We sell handling parts to builders of assembly and packing machines, and they keep asking for an air cylinder that carries its tool without a separate slide. We want a guided pneumatic cylinder that lifts, pushes, clamps and stops work.

1. Volume: 1,500 a year, all of one size.
2. Stroke 160 mm, powered both ways, with a theoretical push of 1,870 N at 6 bar. Filtered air, 10 bar at most.
3. Side load: 250 N (25 kg), acting 50 mm in front of the tool face, at any point of the stroke. The tool face may sag 1 mm at most.
4. Unloaded, the tool may turn no more than 0.1° either way about the stroke.
5. Guide life: 10 million full cycles under that side load, with a factor of 1.2 for knocks.
6. Speed: 600 mm/s with 3 kg of tooling, 300 mm/s with the full 25 kg. It must stop itself at both ends with no metal striking metal.
7. Room: 180 mm wide, 90 mm high and 450 mm along the stroke, extended or retracted. Mass 10 kg at most.
8. Tool: four M8 screws on 80 x 40 mm, with 12 mm centring sleeves.
9. Machine frame: two rows of three screws, rows 80 mm apart, spaced 40 then 120 mm along the stroke. Customers use M8 from above or M10 from below, with 12 mm sleeves below. Some mount by the rear: four M8 on 100 x 40 mm, with the same sleeves.
10. Air: G1/4, from the right side or from above.
11. End positions are read by the customer's size 8 T-slot proximity switches. No electrics of our own.
12. Indoor factory use, 5 to 50 °C.
13. Works cost: aim for 250 euros.

The maker is a mid-sized pneumatics firm with machining, finishing, press and assembly shops. Its suppliers cover castings, forgings, sheet metal, profiles, plastics and rubber, sintered parts, heat treatment, plating, and catalogue seals and bearings.

---

The push sets the bore. 1,870 N at 0.6 MPa needs 3,117 mm², which is a 63 mm bore, a standard seal size. At 10 bar the same piston gives 3,117 N. The harder question is the side load, because at full stroke it hangs far out in front of whatever guides it.

**Where the guides go, and how long they are**

A round piston rod can't stop the tool turning, so I add two guide rods. Above and below the piston they would need 63 + 2 x 28 = 119 mm of height before any wall, and the limit is 90. So they lie left and right, 125 mm apart, and the body becomes 162 x 78 mm.

Sag sets their diameter. With bushes 182 mm apart, the tool face stands 197.5 mm ahead of the front one at full stroke. Two 20 mm steel rods have EI = 2 x 210,000 x 7,854 = 3.3 x 10⁹ N mm². The 250 N then bends them 0.37 mm at the tool face, and its 50 mm lever adds 0.12 mm. Bush play and the yoke's own weight bring it to about 0.6 mm. Rods of 16 mm would bend 2.4 times as much, 1.2 mm, and fail.

I would like rods that never leave the body. With a 221 mm body they could be 226 mm long, and at full stroke they would end 61 mm behind its front. Two 30 mm bushes behind their retaining ring already need 64.5 mm, so that is out. Rods a little longer, with bushes 72 mm apart, put 250 x (247.5 + 72) / 72 / 2 = 555 N on each front bush at full stroke. The cubic mean is about 430 N, and the life 2,000 km before the knock factor. Ten million cycles are 3,200 km.

So the bushes go to the two ends of the body, 182 mm apart, and the rods are 386 mm long. They stand 160 mm out of the rear when retracted and come flush when extended. Each front bush now carries 194 N retracted and 319 N extended, moving weight included, or 262 N in the cubic mean. A compact 20 x 28 x 30 ball bush rated 1,170 N on a 100 km basis lasts (1,170 / (1.2 x 262))³ x 100 = 5,150 km, which is 16 million cycles. A longer body would cover the rods, but 160 mm more of this section adds 3.5 kg and breaks the mass limit. Extended, it would also be 559 mm long, and the limit is 450.

Plain bushes are cheaper. With 0.04 mm of play the extended tool can turn 0.06° either way, and about 0.03 mm of wear would use up the 0.1°. Over 3,200 km I don't trust a plain bush to wear less, so I pay for balls.

**One body, with everything sunk into it**

Screwed-on end covers would be the usual way to close the bore. They would also put the guide bushes in separate pieces, and the rods' alignment would hang on those joints. I keep one body, with all four bush seats cut in it and both caps sunk into the bore behind circlips.

It is extruded 6063-T6. The section is about 8,200 mm², so 221 mm of it weighs 4.9 kg before the holes; steel would be 14 kg. Extrusion also gives the two T-slots for the switches and two wider grooves beside them for the leads, with no cutting along their length, which helps the cost. Under a switch slot the wall is 4.8 mm along the bore and 3.8 mm at the cap seats, where 10 bar puts 1 x 32.5 / 3.8 = 8.6 MPa in it. The profile carries stock underneath and in the bore. The underside is milled first, and it locates the piece for both ends, so front and rear seats agree. The bore is bored from both ends, broached in one pass and honed.

A 6 mm cross drilling at each end joins a side port, a top port and the cap seat. At 600 mm/s the air in it moves at 3,117 x 600 / 28.3 = 66 m/s. The top ports are plugged at the works, and a customer can swap the plugs over.

**The end of the bore**

The seals have to pass a circlip groove and an air hole without being cut. So each end steps from a 67 mm entry to a 65 mm cap seat to the 63 mm bore, with 20° cones between. The cap's O-ring is 65.7 mm outside and passes the groove untouched. The piston seal is 63.8 mm free, and the air hole opens in the 65 mm seat.

Stopping needs energy, not just force. Yoke, rods and piston weigh 3.8 kg. With 25 kg at 0.3 m/s that is ½ x 28.8 x 0.09 = 1.3 J; with 3 kg at 0.6 m/s it is 1.2 J. Air cushions could take more, but they need throttle screws and length. A 6 mm polyurethane ring on each cap should be enough. I estimate a squeeze of 1.2 mm under 10 bar and 1.3 J. All the metal faces, the yoke's back included, stand 2 mm clear when the piston touches the ring, so 0.8 mm remains.

**The moving parts**

The guides carry the side load, so the piston rod only pushes and pulls. At 16 mm, even as a free cantilever 180 mm long, it would buckle at about 49 kN. It is stainless, ground for its seal and for a composite bush in the front cap. Its end has 0.5 mm of float in the yoke, so it doesn't fight the guides.

The piston is turned aluminium with three grooves for a bought seal, guide ring and split magnet. A seal moulded round its own magnet would save grooves. But a mould of, say, 20,000 euros over two years' output adds nearly 7 euros apiece, so the cost aim rules it out.

The yoke is 160 x 76 x 16 mm steel. Aluminium would save about 1 kg, but customers change tools, and steel threads stand that without inserts. Three M10 low-head screws hold the rods, with their heads 0.3 mm under the tool face.

**Putting it together**

Ball bushes and snap rings go in first, two from each end. The front cap follows with its bush, seals and buffer, then its circlip. The piston is tightened on its rod with an M10 nut to 20 N m, and goes in from the rear through a thin sleeve in the cap seat. The rear cap closes the bore. Then the guide rods slide in and the yoke goes on. A pin spanner in each guide rod's rear end holds it while its screw is turned; with the yoke drawn out 10 mm, a 13 mm spanner holds the piston rod. Seals are changed by taking out the circlips, after the yoke is off. There are no cables or hoses inside.

**Check against the brief**

- Volume: met; extrusion, turning and one small mould suit 1,500 a year.
- Stroke and push: met, 160 mm and 1,870 N before seal friction. The return gives 1,750 N.
- 10 bar: the body wall is met, with 8.6 MPa against a yield of about 170 MPa. Each landing also drives a cap into its circlip, with an estimated peak of 9.1 kN; that is to be tested.
- Sag: met by calculation, about 0.6 mm.
- Turning: met, 0.06° at the extended end.
- Guide life: met by calculation, 16 million cycles.
- Speed and stops: to be tested, both the speed itself and the buffers' squeeze and life at 1.3 J.
- Room: met, 162 x 78 x 399 mm.
- Mass: met, about 8.9 kg summed piece by piece, near the top of the first estimate of 7.5 to 9 kg.
- Tool, frame, rear and air connections: met as given, but a plate at the rear needs openings for the guide rods.
- Switches: the slots fit; switching through the wall is to be tested.
- Temperature: to be tested with the chosen seals.
- Cost: not costed, so the 250 euros aren't shown; suppliers' prices and shop times must be summed before release. The extruded grooves, the bought rings and the single body serve it.

Some weak spots stay open. The circlip groove leaves 1.8 mm of body underneath and 1.3 mm at the switch slots. That is outside the pressure, but these walls help to carry the caps' thrust. Their fatigue under the 9.1 kN landings must be worked out before release, and if they fail, the section must grow taller. The rods' rear ends and the 2 mm gap behind the yoke can pinch, so the machine must guard them. And when the air is vented a hanging load drops, unless the machine holds it. So for lifting, the instructions demand that the machine has a pilot-operated check valve with a hand vent in each working port, that the load is propped before anyone works under it or vents a valve by hand, and that both valves are so vented before a circlip comes out. How far 25 kg creeps on those valves must be tested before release for lifting.

design.py (build123d, millimetres) builds the pieces and their assembly, and ends with product, the parts list, where each made piece names the folder of its shop programs. Its other words: bodies: what moves as one, the first standing still; joins: how the copies of a body hold; joints: a tree, each at 0 in the pose drawn; flexible: thin and springy; stops: copies that meet at the end of a range; order: each copy with the way it comes from, and how far; show: about six seconds of the product at work; stands: false if it is held, hung or bolted down; mounted: what a wall, door or bench holds; carries: the load of its use; yearly: how many are made in a year; spec: the ratings, loads, sizes and flows of such a product; drives: what moves each axis; tools: tool points with their payload.

FILE: design.py
"""Guided pneumatic cylinder: 63 bore, 160 stroke, two guide rods in ball bushes."""

import math

from build123d import *


# The cylinder. The body's front face is y = 0, and the yoke moves toward -y.
BORE, STROKE = 63, 160
RATED_BAR, MOST_BAR, SPEED = 6, 10, 600
PISTON_Z = 36.8
GUIDE_X, GUIDE_Z = 62.5, 32

# Fits and edges
SLIP = 0.04  # running play of a rod in its bush
PLAY = 0.1  # off a cap or spigot that drops into its place
END_PLAY = 0.2  # lets a retaining ring snap in behind what it holds
PRESS = 0.04  # bushes are sold this much over their seats
EDGE, BREAK = 0.3, 0.2
LEAD = 0.5  # lead-in of seats and spigots
LEAD_ANGLE = 30
RAMP_ANGLE = 20  # of the cones that a seal is pushed over
POINT_ANGLE = 118  # floor of drilled holes

# Threads: major diameter, pitch, core hole
M8 = (8, 1.25, 6.8)
M10 = (10, 1.5, 8.5)
G14 = (13.157, 1.337, 11.8)  # ISO 228 G1/4
RUN_OUT = 3  # pitches of core hole under a blind thread

# Body: the extruded section
BODY_W, BODY_H, BODY_L = 162, 78, 221
CORNER = 2
DIE_R = 0.4
GROOVE_X, GROOVE_TOP, GROOVE_FLOOR, GROOVE_DEPTH = 21, 14, 10, 8  # for the switches' leads
SLOT_X, SLOT_MOUTH, SLOT_DEPTH = 6.7, 5.1, 5.1  # T-slot for size 8 proximity switches
SLOT_W, SLOT_LIP = 6.5, 1  # its undercut
PASSAGE_D = 25.5  # round each guide rod; leaves each bush's inner rim free for a puller

# Body: mounting holes, for M8 screws from above or M10 screws from below
MOUNT_X, MOUNT_YS, MOUNT_SINK_D = 40, (35, 75, 195), 15
MOUNT_SINK, MOUNT_THREAD = 9, 20
REAR_W, REAR_THREAD = 100, 18  # four M8 holes in the rear face
CENTRING_D = 12  # H7 recess for a 12 mm centring sleeve
CENTRING_DEPTH = 2.6
PATTERN_W, PATTERN_H = 80, 40

# Body: air ports
PLUG_X, PORT_YS, PORT_SINK_D = 58, (20.5, 204.5), 14.5
PORT_Z, PORT_THREAD = 62, 13  # working ports in the right side
AIRWAY_D, AIRWAY_END_X = 6, 16  # joins side port, top port and cap seat

# Body: each end of the bore steps down in cones, from the circlip's entry to the cap's seat to the bore.
ENTRY_D, ENTRY_DEPTH = 67, 8.2  # the cap's O-ring passes the circlip's groove untouched
SEAT_D, SEAT_PAST = 65, 0.5  # runs on past the airway, whose edge the piston seal thus never meets

# Circlip DIN 472 67 x 2.5 behind each cap
CLIP_T, CLIP_W, CLIP_LUG, CLIP_HOLE, CLIP_GAP = 2.5, 6, 7.7, 3, 8.5
CLIP_GROOVE_D, CLIP_GROOVE_W, CLIP_EDGE = 70, 2.65, 4.5

# Snap ring SB 28 before each ball bush: it has no lugs, so it clears the rod
SNAP_T, SNAP_W, SNAP_GAP = 1.2, 1.75, 5
SNAP_GROOVE_D, SNAP_GROOVE_W, SNAP_EDGE = 28.8, 1.3, 3

# Yoke and its screws
YOKE_W, YOKE_H, YOKE_T, YOKE_GAP = 160, 76, 16, 2
YOKE_Z = BODY_H / 2
HEAD_SINK_D, HEAD_D, HEAD_R = 18, 16, 1
HEAD_SINK, HEAD_H, SCREW_L, SCREW_HOLE = 7, 6.7, 25, 10.5
LOBE_OUT, LOBE_IN, LOBE_R = 8.95, 6.45, 0.85  # ISO 10664 size 50
SOCKET, SOCKET_CONE = 3.6, 1
ROD_RECESS = 3  # in the yoke's back
ROD_FLOAT = 0.5  # lets the piston rod find its place in the yoke

# Guides: a ball bush at each end of the body, 182 apart. The rated side load puts 320 N at most on one, for a life of about 9000 km.
GUIDE_D, GUIDE_OVERHANG = 20, STROKE  # the overhang keeps the rod in its rear bush at full stroke
PIN_HOLE_D, PIN_HOLE_DEPTH, PIN_SPAN = 4.2, 6, 11  # a 4 mm pin spanner holds the rod while its screw is turned
BALL_BUSH_D, BALL_BUSH_L, BALL_BUSH_RIM, BALL_BUSH_LIP = 28, 30, 24, 0.8
ROD_THREAD = 22  # M10 in the front of all three rods

# Piston rod
ROD_D = 16
ROD_NECK_D, ROD_NECK_L, ROD_AF = 15, 10, 13  # flats for a 13 mm spanner, on a neck that passes inside the rod seal's lips
ROD_TAIL, ROD_TAIL_THREAD = 13, 15  # behind the piston

# Piston; its grooves are measured from its front face
PISTON_D, PISTON_NOSE_D = 62, 60  # the nose leaves the front airway open
PISTON_RECESS_D = 28  # takes the front cap's nose
GROOVE_PLAY = 0.25
MAGNET_AT, MAGNET_BORE, MAGNET_T = 2, 52, 4
RING_AT, RING_W, RING_T, RING_GAP, RING_PLAY = 8, 4, 1.5, 2, 0.2
SEAL_AT, SEAL_BORE, SEAL_W = 13.75, 53, 4.25
SEAL_BEAD, SEAL_PRESS, SEAL_GRIP = 2.6, 0.4, 0.2  # its beads stand into the bore and the groove's floor
SMALL_O = (10, 1.5)
SMALL_O_D, SMALL_O_W = 12.4, 2.2  # its room under the rod's shoulder
NUT_AF, NUT_H, NUT_COLLAR_D, NUT_COLLAR = 16, 8.4, 15, 3  # ISO 7040 M10

# Caps and buffers
WALL = 13  # from each end of the body to its cap's inner face
CAP_SINK = 0.5  # keeps the caps under the body's end faces
CAP_O = (62, 1.5)
CAP_O_ROOT, CAP_O_W, CAP_O_LAND = 62.7, 2, 1.2  # the ring is stretched by 1% onto this root and squeezed by 23%
CAP_BOSS_D = 44  # stands through the circlip
CAP_ROOT_R = 3  # at the boss's foot, where each blow on the buffer bends the cap
CAP_RELIEF = 0.5  # chamfer that moves the circlip's bearing in from the thin flange's rim
CAP_NOSE, CAP_NOSE_L = 0.25, 0.7
BARB_D, BARB_H, BARB_LEAD, NECK_D, NECK_W = 34, 4, 0.6, 32.8, 2.5  # holds the buffer
NUT_ROOM_D, NUT_ROOM = 24, 13
ROD_BUSH_D, ROD_BUSH_L, ROD_BUSH_BOSS_D = 18, 15, 24
WELL_D, WELL = 30, 7  # sets the wiper back behind the rod's flats
WIPER_D, WIPER_LIP, GLAND_D, GLAND_W, GLAND_WALL, GLAND_BORE = 20, 1.5, 24, 5, 1.5, 16.6
ROD_LIP_T, ROD_LIP_PRESS = 1.1, 0.3
# A buffer of 92 Shore A gives 1.2 under 10 bar and 1.3 J; yoke, barbs and cap's nose are then still 0.8 clear.
BUFFER_D, BUFFER_BORE, BUFFER_H, BUFFER_BEAD, BUFFER_DRAFT = 54, 35, 6, 2.2, 2
NOTCHES, NOTCH_W, NOTCH_DEPTH, NOTCH_SLOPE = 6, 5, 1.5, 70  # let air under the resting piston

# Port plug to DIN 906
PLUG_L, PLUG_AF, PLUG_SOCKET = 10, 7, 5

# Places and lengths that follow from these
LEAD_SLOPE = 1 / math.tan(math.radians(LEAD_ANGLE))
LEAD_L = LEAD * LEAD_SLOPE
RAMP_SLOPE = 1 / math.tan(math.radians(RAMP_ANGLE))
ROD_END_Y = -YOKE_GAP - ROD_RECESS
YOKE_FACE_Y = -YOKE_GAP - YOKE_T
PISTON_Y = WALL + BUFFER_H + STROKE
PISTON_L = BODY_L - WALL - BUFFER_H - PISTON_Y
FRONT_SEAT, REAR_SEAT = (depth + AIRWAY_D / 2 + SEAT_PAST for depth in (PORT_YS[0], BODY_L - PORT_YS[1]))
BORE_RAMP = (SEAT_D - BORE) / 2 * RAMP_SLOPE
CAP_T = WALL - CAP_SINK
CAP_BACK, CAP_FLANGE = CLIP_EDGE + CLIP_T - CAP_SINK, ENTRY_DEPTH - END_PLAY - CAP_SINK
BUSH_Y = SNAP_EDGE + SNAP_GROOVE_W + END_PLAY
GUIDE_SEAT = BUSH_Y + BALL_BUSH_L
GUIDE_L = BODY_L + GUIDE_OVERHANG - ROD_END_Y
GLAND_Y = WELL + WIPER_LIP
ROD_BUSH_Y = GLAND_Y + GLAND_W + GLAND_WALL
FRONT_CAP_L = ROD_BUSH_Y + ROD_BUSH_L
REAR_CAP_L = CAP_T + BARB_H
PISTON_RECESS = FRONT_CAP_L - CAP_T - BARB_H
ROD_SHOULDER = PISTON_Y + PISTON_RECESS - ROD_END_Y
ROD_L = PISTON_Y + PISTON_L + ROD_TAIL - ROD_END_Y
RING_BORE = BORE - RING_PLAY - 2 * RING_T
GUIDES = [(-GUIDE_X, GUIDE_Z), (GUIDE_X, GUIDE_Z)]
RODS = [GUIDES[0], (0, PISTON_Z), GUIDES[1]]
MOUNTS = [(x, y) for x in (-MOUNT_X, MOUNT_X) for y in MOUNT_YS]
PATTERN = [(i * PATTERN_W / 2, k * PATTERN_H / 2) for i, k in ((-1, -1), (-1, 1), (1, 1), (1, -1))]
REAR_HOLES = [(x * REAR_W / PATTERN_W, GUIDE_Z + z) for x, z in PATTERN]
PUSH_AREA = math.pi / 4 * BORE**2
PUSH_N, MOST_N = (round(PUSH_AREA * bar / 10) for bar in (RATED_BAR, MOST_BAR))

UP = (Align.CENTER, Align.CENTER, Align.MIN)
DOWN = (Align.CENTER, Align.CENTER, Align.MAX)


def point_length(d):
    return d / 2 / math.tan(math.radians(POINT_ANGLE / 2))


def core_depth(thread, depth):
    return depth + RUN_OUT * thread[1]


def half_section(points):
    """The section of a round piece or hole, from (radius, z) corners."""
    with BuildSketch(Plane.XZ) as section:
        Polygon(*points, align=None)
    return section.sketch


def groove_sections(grooves):
    """Outside grooves, each from its root diameter, lower z and width."""
    with BuildSketch(Plane.XZ) as sections:
        for root, z, width in grooves:
            with Locations((root / 2, z)):
                Rectangle(SEAT_D, width, align=(Align.MIN, Align.MIN))
    return sections.sketch


def cutter(points):
    """The room of a round hole that goes down from z = 0."""
    with BuildPart(mode=Mode.PRIVATE) as room:
        revolve(half_section([(0, 0), *points, (0, points[-1][1])] if points[-1][0] else [(0, 0), *points]), Axis.Z)
    return room.part


def drilled_hole(d, depth):
    return cutter([(d / 2, 0), (d / 2, -depth), (0, -depth - point_length(d))])


def blind_thread(thread, depth, sink_d):
    d, _, core = thread
    drilled = core_depth(thread, depth)
    return cutter([(sink_d / 2, 0), (d / 2, (d - sink_d) / 2), (d / 2, -depth), (core / 2, -depth), (core / 2, -drilled), (0, -drilled - point_length(core))])


def centring_recess(thread):
    r, t = CENTRING_D / 2, thread[0] / 2
    return cutter([(r + EDGE, 0), (r, -EDGE), (r, -CENTRING_DEPTH), (t + EDGE, -CENTRING_DEPTH), (t, -CENTRING_DEPTH - EDGE)])


def grooved_seat(d, depth, edge, groove_d, groove_w, below=()):
    """A bored seat with its lead-in and the groove for a retaining ring."""
    r, groove_r, groove_end = d / 2, groove_d / 2, edge + groove_w
    return cutter([(r + LEAD, 0), (r, -LEAD_L), (r, -edge), (groove_r, -edge), (groove_r, -groove_end), (r, -groove_end), (r, -depth), *below])


def cap_seat(depth):
    """Under the shoulder one cone leads the O-ring into the seat; a second, from the seat's full width, leads the piston into the bore."""
    r = SEAT_D / 2
    cones = [(r + LEAD, -ENTRY_DEPTH), (r, -ENTRY_DEPTH - LEAD * RAMP_SLOPE), (r, -depth), (BORE / 2, -depth - BORE_RAMP)]
    return grooved_seat(ENTRY_D, ENTRY_DEPTH, CLIP_EDGE, CLIP_GROOVE_D, CLIP_GROOVE_W, cones)


def body_outline(stock=0):
    """The corners of the extruded section, anticlockwise from the lower right; stock lies on the underside."""
    w, top = BODY_W / 2, BODY_H
    floor, under = top - GROOVE_DEPTH, top - SLOT_LIP - (SLOT_W - SLOT_MOUTH) / 2
    groove = [(GROOVE_TOP / 2, top), (GROOVE_FLOOR / 2, floor)]
    slot = [(SLOT_MOUTH / 2, top), (SLOT_MOUTH / 2, top - SLOT_LIP), (SLOT_W / 2, under), (SLOT_W / 2, top - SLOT_DEPTH)]
    right = [(w - CORNER - stock, -stock), (w, CORNER), (w, top - CORNER), (w - CORNER, top)]
    for middle, flank in ((GROOVE_X, groove), (SLOT_X, slot)):
        right += [(middle + x, z) for x, z in flank] + [(middle - x, z) for x, z in reversed(flank)]
    return right + [(-x, z) for x, z in reversed(right)]


def body_section(bore, stock=0):
    with BuildSketch(Plane.XZ) as section:
        Polygon(*body_outline(stock), align=None)
        fillet(section.vertices(), DIE_R)
        with Locations((0, PISTON_Z)):
            Circle(bore / 2, mode=Mode.SUBTRACT)
        with Locations(*GUIDES):
            Circle(PASSAGE_D / 2, mode=Mode.SUBTRACT)
    return section.sketch


def broken_edge(d):
    return cutter([(d / 2 + BREAK, 0), (d / 2, -BREAK)])


def make_body():
    rear_face = Plane((0, BODY_L, 0), (-1, 0, 0), (0, 1, 0))
    with BuildPart() as body:
        extrude(body_section(BORE), amount=BODY_L, dir=(0, 1, 0))
        chamfer([edge for end in body.faces().filter_by(Plane.XZ) for edge in end.outer_wire().edges()], EDGE)
        # At each end, seats for a cap and two ball bushes
        for end, depth in ((Plane.XZ, FRONT_SEAT), (rear_face, REAR_SEAT)):
            with Locations(end):
                with Locations((0, PISTON_Z)):
                    add(cap_seat(depth), mode=Mode.SUBTRACT)
                with Locations(*GUIDES):
                    add(grooved_seat(BALL_BUSH_D, GUIDE_SEAT, SNAP_EDGE, SNAP_GROOVE_D, SNAP_GROOVE_W), mode=Mode.SUBTRACT)
        # Rear mounting holes
        with Locations(rear_face):
            with Locations(*REAR_HOLES):
                add(blind_thread(M8, REAR_THREAD, CENTRING_D - 2 * EDGE), mode=Mode.SUBTRACT)
                add(centring_recess(M8), mode=Mode.SUBTRACT)
        # Mounting holes from above
        with Locations(*[(x, y, BODY_H) for x, y in MOUNTS]):
            CounterBoreHole(M10[2] / 2, MOUNT_SINK_D / 2, MOUNT_SINK)
            add(broken_edge(MOUNT_SINK_D), mode=Mode.SUBTRACT)
        # Their threads and centring recesses in the milled underside
        with Locations(*[Location((x, y, 0), (180, 0, 0)) for x, y in MOUNTS]):
            Cylinder(M10[0] / 2, MOUNT_THREAD, align=DOWN, mode=Mode.SUBTRACT)
            add(centring_recess(M10), mode=Mode.SUBTRACT)
        # Spare G1/4 ports on top
        with Locations(*[(PLUG_X, y, BODY_H) for y in PORT_YS]):
            add(blind_thread(G14, PORT_THREAD, PORT_SINK_D), mode=Mode.SUBTRACT)
        # Working G1/4 ports and the airways into the cap seats
        with Locations(Plane.YZ.offset(BODY_W / 2)):
            with Locations(*[(y, PORT_Z) for y in PORT_YS]):
                add(blind_thread(G14, PORT_THREAD, PORT_SINK_D), mode=Mode.SUBTRACT)
                add(drilled_hole(AIRWAY_D, BODY_W / 2 - AIRWAY_END_X), mode=Mode.SUBTRACT)
    return body.part


# In the yoke's own frame the back is z = 0 and the tool face is up.
YOKE_RODS = [(x, z - YOKE_Z) for x, z in RODS]
YOKE_RECESS_DS = (GUIDE_D, ROD_NECK_D + ROD_FLOAT, GUIDE_D)


def make_yoke():
    with BuildPart() as yoke:
        with BuildSketch() as plate:
            Rectangle(YOKE_W, YOKE_H)
            chamfer(plate.vertices(), CORNER)
        extrude(amount=YOKE_T)
        chamfer(yoke.edges().filter_by(Plane.XY), EDGE)
        with Locations(*[(x, y, YOKE_T) for x, y in YOKE_RODS]):
            CounterBoreHole(SCREW_HOLE / 2, HEAD_SINK_D / 2, HEAD_SINK)
            add(broken_edge(HEAD_SINK_D), mode=Mode.SUBTRACT)
        # Tool face: four M8 holes with centring recesses
        with Locations(*[(x, y, YOKE_T) for x, y in PATTERN]):
            Hole(M8[0] / 2)
            add(centring_recess(M8), mode=Mode.SUBTRACT)
        # Recesses for the three rods
        for (x, y), d in zip(YOKE_RODS, YOKE_RECESS_DS):
            with Locations(Location((x, y, 0), (180, 0, 0))):
                add(cutter([(d / 2 + LEAD, 0), (d / 2, -LEAD), (d / 2, -ROD_RECESS)]), mode=Mode.SUBTRACT)
    return yoke.part


SPIGOT_D, SPIGOT_L = GUIDE_D - PLAY, ROD_RECESS + 1  # the play lets the bushes line the rods up
ROD_SINK_D = M10[0] + 2 * EDGE
PIN_HOLES = [(side * PIN_SPAN / 2, 0, GUIDE_L) for side in (-1, 1)]


def make_guide_rod():
    """Hardened h6 shafting; z = 0 is the end in the yoke."""
    r, spigot = GUIDE_D / 2, SPIGOT_D / 2
    with BuildPart() as rod:
        revolve(half_section([(0, 0), (spigot - LEAD, 0), (spigot, LEAD), (spigot, SPIGOT_L), (r, SPIGOT_L),
                              (r, GUIDE_L - 2 * LEAD_L), (r - 2 * LEAD, GUIDE_L), (0, GUIDE_L)]), Axis.Z)
        with Locations(Rotation(180, 0, 0)):
            add(blind_thread(M10, ROD_THREAD, ROD_SINK_D), mode=Mode.SUBTRACT)
        # Spanner holes in the free end
        with Locations(*PIN_HOLES):
            add(drilled_hole(PIN_HOLE_D, PIN_HOLE_DEPTH), mode=Mode.SUBTRACT)
    return rod.part


TAIL_D = M10[0] - SLIP / 2  # a close fit in the piston's H7 bore
TAIL_CHAMFER, SHOULDER_R = 1, 0.4
ROD_R = (ROD_D - SLIP) / 2
ROD_NECK = [(ROD_NECK_D / 2 - EDGE, 0), (ROD_NECK_D / 2, EDGE), (ROD_NECK_D / 2, ROD_NECK_L), (ROD_R, ROD_NECK_L + (ROD_R - ROD_NECK_D / 2) * LEAD_SLOPE)]


def make_piston_rod():
    """z = 0 is the end in the yoke; the tail carries the piston and its M10 nut."""
    tail = TAIL_D / 2
    with BuildPart() as rod:
        revolve(half_section([(0, 0), *ROD_NECK, (ROD_R, ROD_SHOULDER), (tail, ROD_SHOULDER),
                              (tail, ROD_L - TAIL_CHAMFER), (tail - TAIL_CHAMFER, ROD_L), (0, ROD_L)]), Axis.Z)
        fillet(rod.edges().filter_by_position(Axis.Z, ROD_SHOULDER, ROD_SHOULDER).sort_by(SortBy.RADIUS)[0], SHOULDER_R)
        with Locations(Rotation(180, 0, 0)):
            add(blind_thread(M10, ROD_THREAD, ROD_SINK_D), mode=Mode.SUBTRACT)
        # Spanner flats
        with PolarLocations(ROD_AF / 2, 2):
            Box(ROD_D, ROD_D, ROD_NECK_L, align=(Align.MIN, Align.CENTER, Align.MIN), mode=Mode.SUBTRACT)
    return rod.part


PISTON_FRONT = [(PISTON_NOSE_D / 2 - LEAD, 0), (PISTON_NOSE_D / 2, LEAD_L), (PISTON_NOSE_D / 2, MAGNET_AT + MAGNET_T), (PISTON_D / 2, MAGNET_AT + MAGNET_T)]
PISTON_BACK = [(PISTON_D / 2, PISTON_L - 2 * LEAD * RAMP_SLOPE), (PISTON_D / 2 - 2 * LEAD, PISTON_L)]  # the seal is stretched on over this cone
PISTON_HOLLOW = [(PISTON_RECESS_D / 2 + EDGE, 0), (PISTON_RECESS_D / 2, EDGE), (PISTON_RECESS_D / 2, PISTON_RECESS),
                 (SMALL_O_D / 2 + EDGE, PISTON_RECESS), (SMALL_O_D / 2, PISTON_RECESS + EDGE * LEAD_SLOPE), (SMALL_O_D / 2, PISTON_RECESS + SMALL_O_W)]
PISTON_GROOVES = [(root, z, width + GROOVE_PLAY) for root, z, width in ((MAGNET_BORE, MAGNET_AT, MAGNET_T), (RING_BORE, RING_AT, RING_W), (SEAL_BORE, SEAL_AT, SEAL_W))]


def make_piston():
    """z = 0 is the front face. The grooves take magnet, guide ring and seal."""
    with BuildPart() as piston:
        revolve(half_section([(0, 0), *PISTON_FRONT, *PISTON_BACK, (0, PISTON_L)]), Axis.Z)
        revolve(groove_sections(PISTON_GROOVES), Axis.Z, mode=Mode.SUBTRACT)
        revolve(half_section([(0, 0), *PISTON_HOLLOW, (0, PISTON_RECESS + SMALL_O_W)]), Axis.Z, mode=Mode.SUBTRACT)
        with Locations((0, 0, PISTON_L)):
            CounterSinkHole(M10[0] / 2, M10[0] / 2 + EDGE, counter_sink_angle=90)
    return piston.part


# Both caps: z = 0 is the outer face. The air holds the flange against its circlip; the entry's shoulder stops it inward.
FLANGE_R, CAP_R = (ENTRY_D - PLAY) / 2, (SEAT_D - PLAY) / 2
CAP_OUTER_SIDE = [(CAP_BOSS_D / 2 - LEAD, 0), (CAP_BOSS_D / 2, LEAD), (CAP_BOSS_D / 2, CAP_BACK), (FLANGE_R - CAP_RELIEF, CAP_BACK), (FLANGE_R, CAP_BACK + CAP_RELIEF)]
CAP_INNER_SIDE = [(FLANGE_R, CAP_FLANGE), (CAP_R, CAP_FLANGE), (CAP_R, CAP_T - CAP_NOSE_L), (CAP_R - CAP_NOSE, CAP_T),
                  (BARB_D / 2, CAP_T), (BARB_D / 2, CAP_T + BARB_H - BARB_LEAD * LEAD_SLOPE), (BARB_D / 2 - BARB_LEAD, CAP_T + BARB_H)]
CAP_GROOVES = [(CAP_O_ROOT, CAP_T - CAP_O_LAND - CAP_O_W, CAP_O_W), (NECK_D, CAP_T, NECK_W)]  # for the O-ring and the buffer


FRONT_CAP_NOSE = [(ROD_BUSH_BOSS_D / 2, CAP_T + BARB_H), (ROD_BUSH_BOSS_D / 2, FRONT_CAP_L - EDGE), (ROD_BUSH_BOSS_D / 2 - EDGE, FRONT_CAP_L)]
FRONT_CAP_BORE = [(ROD_BUSH_D / 2 + LEAD, FRONT_CAP_L), (ROD_BUSH_D / 2, FRONT_CAP_L - LEAD_L), (ROD_BUSH_D / 2, ROD_BUSH_Y), (GLAND_BORE / 2, ROD_BUSH_Y)]
FRONT_CAP_MOUTH = [(WELL_D / 2 + LEAD, 0), (WELL_D / 2, LEAD), (WELL_D / 2, WELL), (WIPER_D / 2 + LEAD, WELL), (WIPER_D / 2, WELL + LEAD), (WIPER_D / 2, GLAND_Y)]


def boss_foot(cap):
    return cap.edges().filter_by(GeomType.CIRCLE).filter_by_position(Axis.Z, CAP_BACK, CAP_BACK).sort_by(SortBy.RADIUS)[0]


def make_front_cap():
    gland = [(GLAND_BORE / 2, GLAND_Y + GLAND_W), (GLAND_D / 2, GLAND_Y + GLAND_W), (GLAND_D / 2, GLAND_Y)]
    with BuildPart() as cap:
        revolve(half_section([*CAP_OUTER_SIDE, *CAP_INNER_SIDE, *FRONT_CAP_NOSE, *FRONT_CAP_BORE, *gland, *reversed(FRONT_CAP_MOUTH)]), Axis.Z)
        fillet(boss_foot(cap), CAP_ROOT_R)
        revolve(groove_sections(CAP_GROOVES), Axis.Z, mode=Mode.SUBTRACT)
    return cap.part


def make_rear_cap():
    with BuildPart() as cap:
        revolve(half_section([(0, 0), *CAP_OUTER_SIDE, *CAP_INNER_SIDE, (0, REAR_CAP_L)]), Axis.Z)
        fillet(boss_foot(cap), CAP_ROOT_R)
        revolve(groove_sections(CAP_GROOVES), Axis.Z, mode=Mode.SUBTRACT)
        with Locations((0, 0, REAR_CAP_L)):
            Hole(NUT_ROOM_D / 2, NUT_ROOM)
    return cap.part


def make_buffer():
    """z = 0 lies on the cap; the bead snaps behind the cap's barb."""
    lean = math.tan(math.radians(BUFFER_DRAFT))
    with BuildPart() as buffer:
        revolve(half_section([(NECK_D / 2, 0), (BUFFER_D / 2, 0), (BUFFER_D / 2 - BUFFER_H * lean, BUFFER_H), (BUFFER_BORE / 2 + (BUFFER_H - BUFFER_BEAD) * lean, BUFFER_H),
                              (BUFFER_BORE / 2, BUFFER_BEAD), (NECK_D / 2 + BUFFER_BEAD * lean, BUFFER_BEAD)]), Axis.Z)
        for k in range(NOTCHES // 2):
            with BuildSketch(Plane.XZ.rotated((0, 0, k * 360 / NOTCHES))):
                with Locations((0, BUFFER_H - NOTCH_DEPTH / 2)):
                    Trapezoid(NOTCH_W, NOTCH_DEPTH, NOTCH_SLOPE, rotation=180)
            extrude(amount=BUFFER_D, both=True, mode=Mode.SUBTRACT)
    return buffer.part


# Bought parts


def make_ball_bush():
    with BuildPart() as bush:
        Cylinder((BALL_BUSH_D + PRESS) / 2, BALL_BUSH_L, align=UP)
        chamfer(bush.edges().filter_by(GeomType.CIRCLE), LEAD)
        with Locations((0, 0, 0), (0, 0, BALL_BUSH_L - BALL_BUSH_LIP)):  # the end seals lie inside the sleeve
            Cylinder(BALL_BUSH_RIM / 2, BALL_BUSH_LIP, align=UP, mode=Mode.SUBTRACT)
        Hole((GUIDE_D + SLIP) / 2)
    return bush.part


def split_ring(outer, bore, gap, thickness):
    with BuildPart() as ring:
        with BuildSketch():
            Circle(outer / 2)
            Circle(bore / 2, mode=Mode.SUBTRACT)
            Rectangle(gap, outer, align=(Align.CENTER, Align.MAX), mode=Mode.SUBTRACT)
        extrude(amount=thickness)
    return ring.part


def make_bush_snap_ring():
    return split_ring(SNAP_GROOVE_D, SNAP_GROOVE_D - 2 * SNAP_W, SNAP_GAP, SNAP_T)


def make_magnet():
    return split_ring(PISTON_NOSE_D, MAGNET_BORE, LEAD, MAGNET_T)


def make_guide_ring():
    return split_ring(RING_BORE + 2 * RING_T, RING_BORE, RING_GAP, RING_W)


def make_piston_seal():
    """Seals both ways with a round bead, so it has no lip to fold back. z = 0 is its middle; the flanks are plain"""
    inner, outer = SEAL_BORE / 2 - SEAL_GRIP, BORE / 2 + SEAL_PRESS
    with BuildPart() as seal:
        with BuildSketch(Plane.XZ):
            with Locations(((inner + outer) / 2, 0)):
                SlotOverall(outer - inner, SEAL_BEAD)
                Rectangle(SEAL_BEAD, SEAL_W)
        revolve(axis=Axis.Z)
    return seal.part


def make_cap_circlip():
    outer = CLIP_GROOVE_D / 2
    reach, across = outer - CLIP_LUG + CLIP_HOLE, CLIP_GAP / 2 + CLIP_HOLE
    turn = math.asin(across / reach)
    with BuildPart() as ring:
        with BuildSketch() as flat:
            Circle(outer + CLIP_W)
            with Locations((0, -0.2 * CLIP_W)):
                Circle(outer - 0.8 * CLIP_W, mode=Mode.SUBTRACT)  # the ring thins toward its lugs
            with Locations(Location((0, 0, 0), (0, 0, math.degrees(turn)))):
                with Locations((-CLIP_GAP / 4, -outer)):
                    Rectangle(2 * CLIP_HOLE + CLIP_GAP / 2, 2 * CLIP_LUG)
            mirror(about=Plane.YZ)
            Circle(outer, mode=Mode.INTERSECT)
            Rectangle(CLIP_GAP, 2 * outer, align=(Align.CENTER, Align.MAX), mode=Mode.SUBTRACT)
            fillet(flat.vertices(), 0.2 * CLIP_W)
            with Locations(*[(side * across, -reach * math.cos(turn)) for side in (-1, 1)]):
                Circle(CLIP_HOLE / 2, mode=Mode.SUBTRACT)  # for the pliers
        extrude(amount=CLIP_T)
    return ring.part


def make_rod_bush():
    with BuildPart() as bush:
        Cylinder((ROD_BUSH_D + PRESS) / 2, ROD_BUSH_L, align=UP)
        chamfer(bush.edges().filter_by(GeomType.CIRCLE), EDGE)
        Hole(ROD_D / 2)
        chamfer(bush.edges().filter_by(GeomType.CIRCLE).group_by(SortBy.RADIUS)[0], 2 * PLAY)
        with Locations((0, -ROD_BUSH_D / 2, 0)):
            Box(2 * PLAY, ROD_BUSH_D, ROD_BUSH_L, align=UP, mode=Mode.SUBTRACT)  # the strip's joint
    return bush.part


def make_rod_seal():
    """The heel is z = 0; a U-cup opens toward the pressure, and the wiper points out. The lips are straight"""
    r, out, middle, h = ROD_D / 2, GLAND_D / 2, (ROD_D + GLAND_D) / 4, GLAND_W - LEAD
    with BuildPart() as seal:
        revolve(half_section([(out - EDGE, 0), (out - EDGE, h / 2), (out + ROD_LIP_PRESS, h - LEAD), (out - EDGE, h), (out - ROD_LIP_T, h), (middle, h / 2),
                              (r + ROD_LIP_T, h), (r + EDGE, h), (r - ROD_LIP_PRESS, h - LEAD), (r + EDGE, h / 2), (r + EDGE, 0),
                              (r - ROD_LIP_PRESS, -WIPER_LIP), (r + LEAD, -WIPER_LIP), (middle - LEAD, 0)]), Axis.Z)
    return seal.part


def make_o_ring(bore, cord):
    with BuildPart() as ring:
        Torus((bore + cord) / 2, cord / 2)
    return ring.part


def make_piston_nut():
    with BuildPart() as nut:
        with BuildSketch():
            RegularPolygon(NUT_AF / 2, 6, major_radius=False)
        extrude(amount=NUT_H)
        rise = NUT_AF / 2 * math.tan(math.radians(LEAD_ANGLE)) / 2
        revolve(half_section([(0, 0), (NUT_AF / 2, 0), (NUT_AF * 0.7, rise), (NUT_AF * 0.7, NUT_H - rise), (NUT_AF / 2, NUT_H), (0, NUT_H)]), Axis.Z, mode=Mode.INTERSECT)
        with Locations((0, 0, NUT_H)):
            Cylinder(NUT_COLLAR_D / 2, NUT_COLLAR, align=UP)
        fillet(nut.edges().sort_by(Axis.Z)[-1], HEAD_R)
        Hole(M10[0] / 2)
    return nut.part


def six_lobes():
    """The hexalobular socket's outline, with a lobe straight up."""
    tip, sixth = LOBE_OUT / 2 - LOBE_R, math.radians(30)
    # The flutes touch the inner circle and the lobes on both sides.
    flute = (tip**2 + LOBE_IN**2 / 4 - tip * LOBE_IN * math.cos(sixth) - LOBE_R**2) / (2 * LOBE_R - LOBE_IN + 2 * tip * math.cos(sixth))
    lobe, centre = Vector(0, tip), Vector(0, LOBE_IN / 2 + flute).rotate(Axis.Z, 30)
    touch = lobe + (centre - lobe).normalized() * LOBE_R
    before, bottom = Vector(-touch.X, touch.Y), Vector(0, LOBE_IN / 2).rotate(Axis.Z, 30)
    with BuildSketch() as outline:
        with BuildLine():
            for angle in range(0, 360, 60):
                ThreePointArc(*[p.rotate(Axis.Z, angle) for p in (before, Vector(0, LOBE_OUT / 2), touch)])
                ThreePointArc(*[p.rotate(Axis.Z, angle) for p in (touch, bottom, before.rotate(Axis.Z, 60))])
        make_face()
    return outline.sketch


def make_yoke_screw():
    with BuildPart(mode=Mode.PRIVATE) as socket:
        extrude(six_lobes(), amount=-SOCKET - SOCKET_CONE, dir=(0, 0, 1))
        add(cutter([(HEAD_D / 2, 0), (HEAD_D / 2, SOCKET_CONE - SOCKET), (0, -SOCKET - SOCKET_CONE)]), mode=Mode.INTERSECT)
    with BuildPart() as screw:
        Cylinder(HEAD_D / 2, HEAD_H, align=UP)
        fillet(screw.edges().sort_by(Axis.Z)[-1], HEAD_R)
        Cylinder(M10[0] / 2, SCREW_L, align=DOWN)
        chamfer(screw.edges().sort_by(Axis.Z)[0], TAIL_CHAMFER)
        with Locations((0, 0, HEAD_H)):
            add(socket.part, mode=Mode.SUBTRACT)
    return screw.part


def make_port_plug():
    with BuildPart() as plug:
        Cylinder(G14[0] / 2, PLUG_L, align=DOWN)
        chamfer(plug.edges().filter_by(GeomType.CIRCLE), 0.6 * G14[1])
        with BuildSketch():
            RegularPolygon(PLUG_AF / 2, 6, major_radius=False)
        extrude(amount=-PLUG_SOCKET, mode=Mode.SUBTRACT)
    return plug.part


def rearward(y, x=0, z=PISTON_Z):
    """A place on an axis of the cylinder, with the piece's z toward the rear."""
    return Location((x, y, z), (-90, 0, 0))


def forward(y, x=0, z=PISTON_Z):
    return Location((x, y, z), (90, 0, 0))


if __name__ == "__main__":
    screw, guide_rod, ball_bush, buffer, plug = make_yoke_screw(), make_guide_rod(), make_ball_bush(), make_buffer(), make_port_plug()
    circlip, snap_ring, cap_ring = make_cap_circlip(), make_bush_snap_ring(), make_o_ring(CAP_O_ROOT, CAP_O[1])
    cap_ring_y, snap_y, in_grooves = WALL - CAP_O_LAND - CAP_O_W / 2, SNAP_EDGE + SNAP_GROOVE_W, PISTON_Y + GROOVE_PLAY / 2
    assembly = Compound(children=[
        Location() * make_body(),  # Body-1
        forward(-YOKE_GAP, 0, YOKE_Z) * make_yoke(),  # Yoke-1
        *[forward(YOKE_FACE_Y + HEAD_SINK, x, z) * screw for x, z in RODS],  # Yoke screw
        *[rearward(ROD_END_Y, x, z) * guide_rod for x, z in GUIDES],  # Guide rod
        *[rearward(y, x, z) * ball_bush for y in (BUSH_Y, BODY_L - GUIDE_SEAT) for x, z in GUIDES],  # Ball bush
        *[forward(y, x, z) * snap_ring for y in (snap_y, BODY_L - snap_y + SNAP_T) for x, z in GUIDES],  # Bush snap ring
        rearward(ROD_END_Y) * make_piston_rod(),  # Piston rod-1
        rearward(PISTON_Y) * make_piston(),  # Piston-1
        forward(in_grooves + MAGNET_AT + MAGNET_T) * make_magnet(),  # Magnet-1
        rearward(in_grooves + RING_AT) * make_guide_ring(),  # Guide ring-1
        rearward(in_grooves + SEAL_AT + SEAL_W / 2) * make_piston_seal(),  # Piston seal-1
        rearward(PISTON_Y + PISTON_RECESS + (SMALL_O_W + EDGE) / 2) * make_o_ring(*SMALL_O),  # Piston O-ring-1
        rearward(PISTON_Y + PISTON_L) * make_piston_nut(),  # Piston nut-1
        rearward(CAP_SINK) * make_front_cap(),  # Front cap-1
        rearward(CAP_SINK + ROD_BUSH_Y) * make_rod_bush(),  # Rod bush-1
        rearward(CAP_SINK + GLAND_Y) * make_rod_seal(),  # Rod seal-1
        forward(BODY_L - CAP_SINK) * make_rear_cap(),  # Rear cap-1
        *[rearward(y) * cap_ring for y in (cap_ring_y, BODY_L - cap_ring_y)],  # Cap O-ring
        *[place * buffer for place in (rearward(WALL), forward(BODY_L - WALL))],  # Buffer
        *[forward(y) * circlip for y in (CLIP_EDGE + CLIP_T, BODY_L - CLIP_EDGE)],  # Cap circlip
        *[Location((PLUG_X, y, BODY_H)) * plug for y in PORT_YS],  # Port plug
    ])

FRONT, REAR, ABOVE = [0, -1, 0], [0, 1, 0], [0, 0, 1]
PAYLOAD_N, PAYLOAD_OVERHANG = 250, 50


def put(way, travel, *copies):
    return {"put": list(copies), "from": way, "travel": travel}


product = {
    "name": "Guided pneumatic cylinder, 63 bore, 160 stroke, ball guides",
    "yearly": 1500,
    "pieces": {
        "Body": {"folder": "body", "material": "aluminium 6063-T6", "finish": "anodised aluminium"},
        "Yoke": {"folder": "yoke", "material": "steel C45", "finish": "matt zinc steel"},
        "Guide rod": {"folder": "guide_rod", "material": "hardened shaft steel", "finish": "chrome"},
        "Piston rod": {"folder": "piston_rod", "material": "stainless steel 420", "finish": "ground stainless steel"},  # X20Cr13, bought tempered
        "Piston": {"folder": "piston", "material": "aluminium 6061-T6", "finish": "aluminium"},
        "Front cap": {"folder": "front_cap", "material": "aluminium 6061-T6", "finish": "anodised aluminium"},
        "Rear cap": {"folder": "rear_cap", "material": "aluminium 6061-T6", "finish": "anodised aluminium"},
        "Buffer": {"folder": "buffer", "material": "TPU", "finish": "#d8b25a rubber"},
        "Yoke screw": {"bought": "hexalobular low head screw ISO 14580 M10x25, T50, 8.8, with thread-locking patch", "material": "bolt steel 23MnB4", "finish": "zinc steel", "grams": 24,
                       "threads": [{"male": True, "d": M10[0], "pitch": M10[1], "from": [0, 0, 0], "to": [0, 0, -SCREW_L]}]},
        "Ball bush": {"bought": "compact linear ball bush 20 x 28 x 30, 1170 N", "material": "bearing steel", "finish": "ground steel", "grams": 33},
        "Bush snap ring": {"bought": "flat wire snap ring for bores SB 28 x 1.2, groove 28.8 x 1.3", "material": "spring steel", "finish": "blackened spring steel", "grams": 1.3, "flexible": True},
        "Cap circlip": {"bought": "bore circlip DIN 472 67 x 2.5, groove 70 x 2.65", "material": "spring steel", "finish": "blackened spring steel", "grams": 18, "flexible": True},
        "Rod bush": {"bought": "wrapped composite bush 16 x 18 x 15", "material": "mild steel strip with sintered bronze and PTFE lining", "finish": "tin-plated steel", "grams": 6},
        "Rod seal": {"bought": "pneumatic rod seal with wiper 16 x 24 x 6, polyurethane, 16 bar", "material": "TPU", "finish": "#2a62b0 rubber", "grams": 1.2},
        "Piston seal": {"bought": "double-acting pneumatic piston seal 63 x 53 x 4.25, polyurethane, 12 bar", "material": "TPU", "finish": "#2a62b0 rubber", "grams": 4},
        "Guide ring": {"bought": "split piston guide ring 63 x 60 x 4, acetal", "material": "acetal (POM)", "finish": "white plastic", "grams": 1.6, "flexible": True},
        "Magnet": {"bought": "split rubber magnet ring for pneumatic pistons 60 x 52 x 4, ferrite bonded in NBR, magnetised along", "material": "rubber NBR", "finish": "dark grey rubber", "grams": 10},
        "Cap O-ring": {"bought": "ORING 62x1.5", "material": "rubber NBR"},
        "Piston O-ring": {"bought": "ORING 10x1.5", "material": "rubber NBR"},
        "Piston nut": {"bought": "ISO7040 M10"},
        "Port plug": {"bought": "taper screw plug DIN906 R1/4, steel, hexagon socket 7, coated with thread sealant", "material": "mild steel S235", "finish": "zinc steel", "grams": 8.1,
                      "threads": [{"male": True, "d": G14[0], "pitch": G14[1], "taper": "1:16", "from": [0, 0, 0], "to": [0, 0, -PLUG_L]}]},
    },
    "bodies": {
        "frame": ["Body-1"],
        "slide": ["Yoke-1", "Yoke screw-1", "Yoke screw-2", "Yoke screw-3", "Guide rod-1", "Guide rod-2", "Piston rod-1", "Piston-1",
                  "Magnet-1", "Guide ring-1", "Piston seal-1", "Piston O-ring-1", "Piston nut-1"],
    },
    "joins": [
        *[[f"Ball bush-{k}", "Body-1", "press"] for k in (1, 2, 3, 4)],
        ["Rod bush-1", "Front cap-1", "press"],
        ["Buffer-1", "Front cap-1", "snap"],
        ["Buffer-2", "Rear cap-1", "snap"],
        ["Magnet-1", "Piston-1", "snap"],
        ["Guide ring-1", "Piston-1", "snap"],
    ],
    "joints": [{"name": "stroke", "type": "slide", "on": "frame", "moves": "slide", "at": [0, 0, PISTON_Z], "axis": FRONT, "range": [0, STROKE]}],
    "stops": [
        {"joint": "stroke", "at": 0, "between": ["Piston-1", "Buffer-2"]},
        {"joint": "stroke", "at": STROKE, "between": ["Piston-1", "Buffer-1"]},
    ],
    # Supply: filtered air, 6 bar rated and 10 bar at most, from the machine's 5/2 valve, whose dump valve is the stop circuit.
    # The rear side port extends the yoke with 1870 N; the front side port retracts it with 1750 N.
    # The unit has no electrics: the magnet is read by switches that the user slides into the T-slots.
    # The gap behind the yoke and the rods' rear ends can pinch: the machine guards them.
    "drives": [{"joint": "stroke", "by": ["Body-1", "Piston-1"], "rated": PUSH_N, "peak": MOST_N, "speed": SPEED, "brake": False}],
    # The buffers take 1.3 J: full speed with 3.4 kg on the yoke, and 300 mm/s with the whole payload.
    "tools": [{"on": "Yoke-1", "at": [0, YOKE_FACE_Y, YOKE_Z], "payload_kg": PAYLOAD_N / 10}],
    "order": [
        {"put": ["Body-1"]},
        put(FRONT, 40, "Ball bush-1", "Ball bush-2"),  # each is pressed by its rim into a K7 seat of its own
        put(FRONT, 10, "Bush snap ring-1", "Bush snap ring-2"),
        put(REAR, 40, "Ball bush-3", "Ball bush-4"),
        put(REAR, 10, "Bush snap ring-3", "Bush snap ring-4"),
        {"group": "front end", "steps": [
            {"put": ["Front cap-1"]},
            put(REAR, 20, "Rod bush-1"),
            put(FRONT, 15, "Rod seal-1"),
            put(REAR, 25, "Cap O-ring-1"),
            put(REAR, 20, "Buffer-1"),
        ]},
        put(FRONT, 35, "@front end"),  # all seals go in greased
        put(FRONT, 10, "Cap circlip-1"),
        {"group": "piston with rings", "steps": [
            {"put": ["Piston-1"]},
            put(FRONT, 10, "Magnet-1"),
            put(FRONT, 15, "Guide ring-1"),
            put(REAR, 15, "Piston seal-1"),
        ]},
        {"group": "piston on rod", "steps": [
            {"put": ["Piston rod-1"]},
            put(REAR, 25, "Piston O-ring-1"),  # over a thimble on the thread
            put(REAR, 40, "@piston with rings"),
            put(REAR, 20, "Piston nut-1"),  # 20 N m, against a spanner on the rod's flats
        ]},
        put(REAR, 235, "@piston on rod"),  # a thin sleeve in the cap seat keeps the guide ring shut; the ring enters the bore first, and centres the seal
        {"group": "rear end", "steps": [
            {"put": ["Rear cap-1"]},
            put(FRONT, 15, "Cap O-ring-2"),
            put(FRONT, 10, "Buffer-2"),
        ]},
        put(REAR, 25, "@rear end"),
        put(REAR, 10, "Cap circlip-2"),
        put(FRONT, 390, "Guide rod-1", "Guide rod-2"),
        put(FRONT, 10, "Yoke-1"),
        put(FRONT, 35, "Yoke screw-1", "Yoke screw-3"),  # against a pin spanner in each rod's rear end
        put(FRONT, 35, "Yoke screw-2"),  # with the yoke drawn out by 10, against a spanner on the rod's flats
        put(ABOVE, 15, "Port plug-1", "Port plug-2"),
    ],
    "show": [
        {"move": {"stroke": STROKE}, "seconds": 1.2},
        {"move": {"stroke": STROKE}, "seconds": 0.6},
        {"move": {"stroke": 0}, "seconds": 1.2},
        {"move": {"stroke": 0}, "seconds": 0.4},
        {"move": {"stroke": STROKE}, "seconds": 0.8},
        {"move": {"stroke": STROKE}, "seconds": 1},
        {"move": {"stroke": 0}, "seconds": 0.8},
    ],
    "carries": [{"on": ["Yoke-1"], "newtons": PAYLOAD_N}],
    "stands": False,
    "mounted": ["Body-1"],
    "spec": {
        "size": [BODY_W, BODY_L + GUIDE_OVERHANG - YOKE_FACE_Y, BODY_H],
        "grams": 8250,  # an estimate: the middle of 7.5 to 9 kg
        "mates": [["Body-1", "G1/4"], ["Body-1", "M10"], ["Yoke-1", "M8"]],
        "work": [{"drive": "stroke", "by": "fluid", "out": "stroke", "travel": STROKE, "newtons": PUSH_N, "rated": PUSH_N}],  # outward, before the seals' friction
        "loads": [
            {"in": "Body-1", "bar": MOST_BAR},
            {"on": "Yoke-1", "newtons": MOST_N, "way": REAR, "at": [0, YOKE_FACE_Y, PISTON_Z]},
            {"on": "Yoke-1", "newtons": PAYLOAD_N, "way": [0, 0, -1], "at": [0, YOKE_FACE_Y - PAYLOAD_OVERHANG, YOKE_Z]},
        ],
        # Each port feeds the room round the buffer at its end of the bore.
        "flows": [{"of": "air", "bar": MOST_BAR, "in": [BODY_W / 2 - 2, y, PORT_Z], "out": [0, y, PISTON_Z - (BORE + BUFFER_D) / 4], "bore": 5} for y in PORT_YS],
    },
}
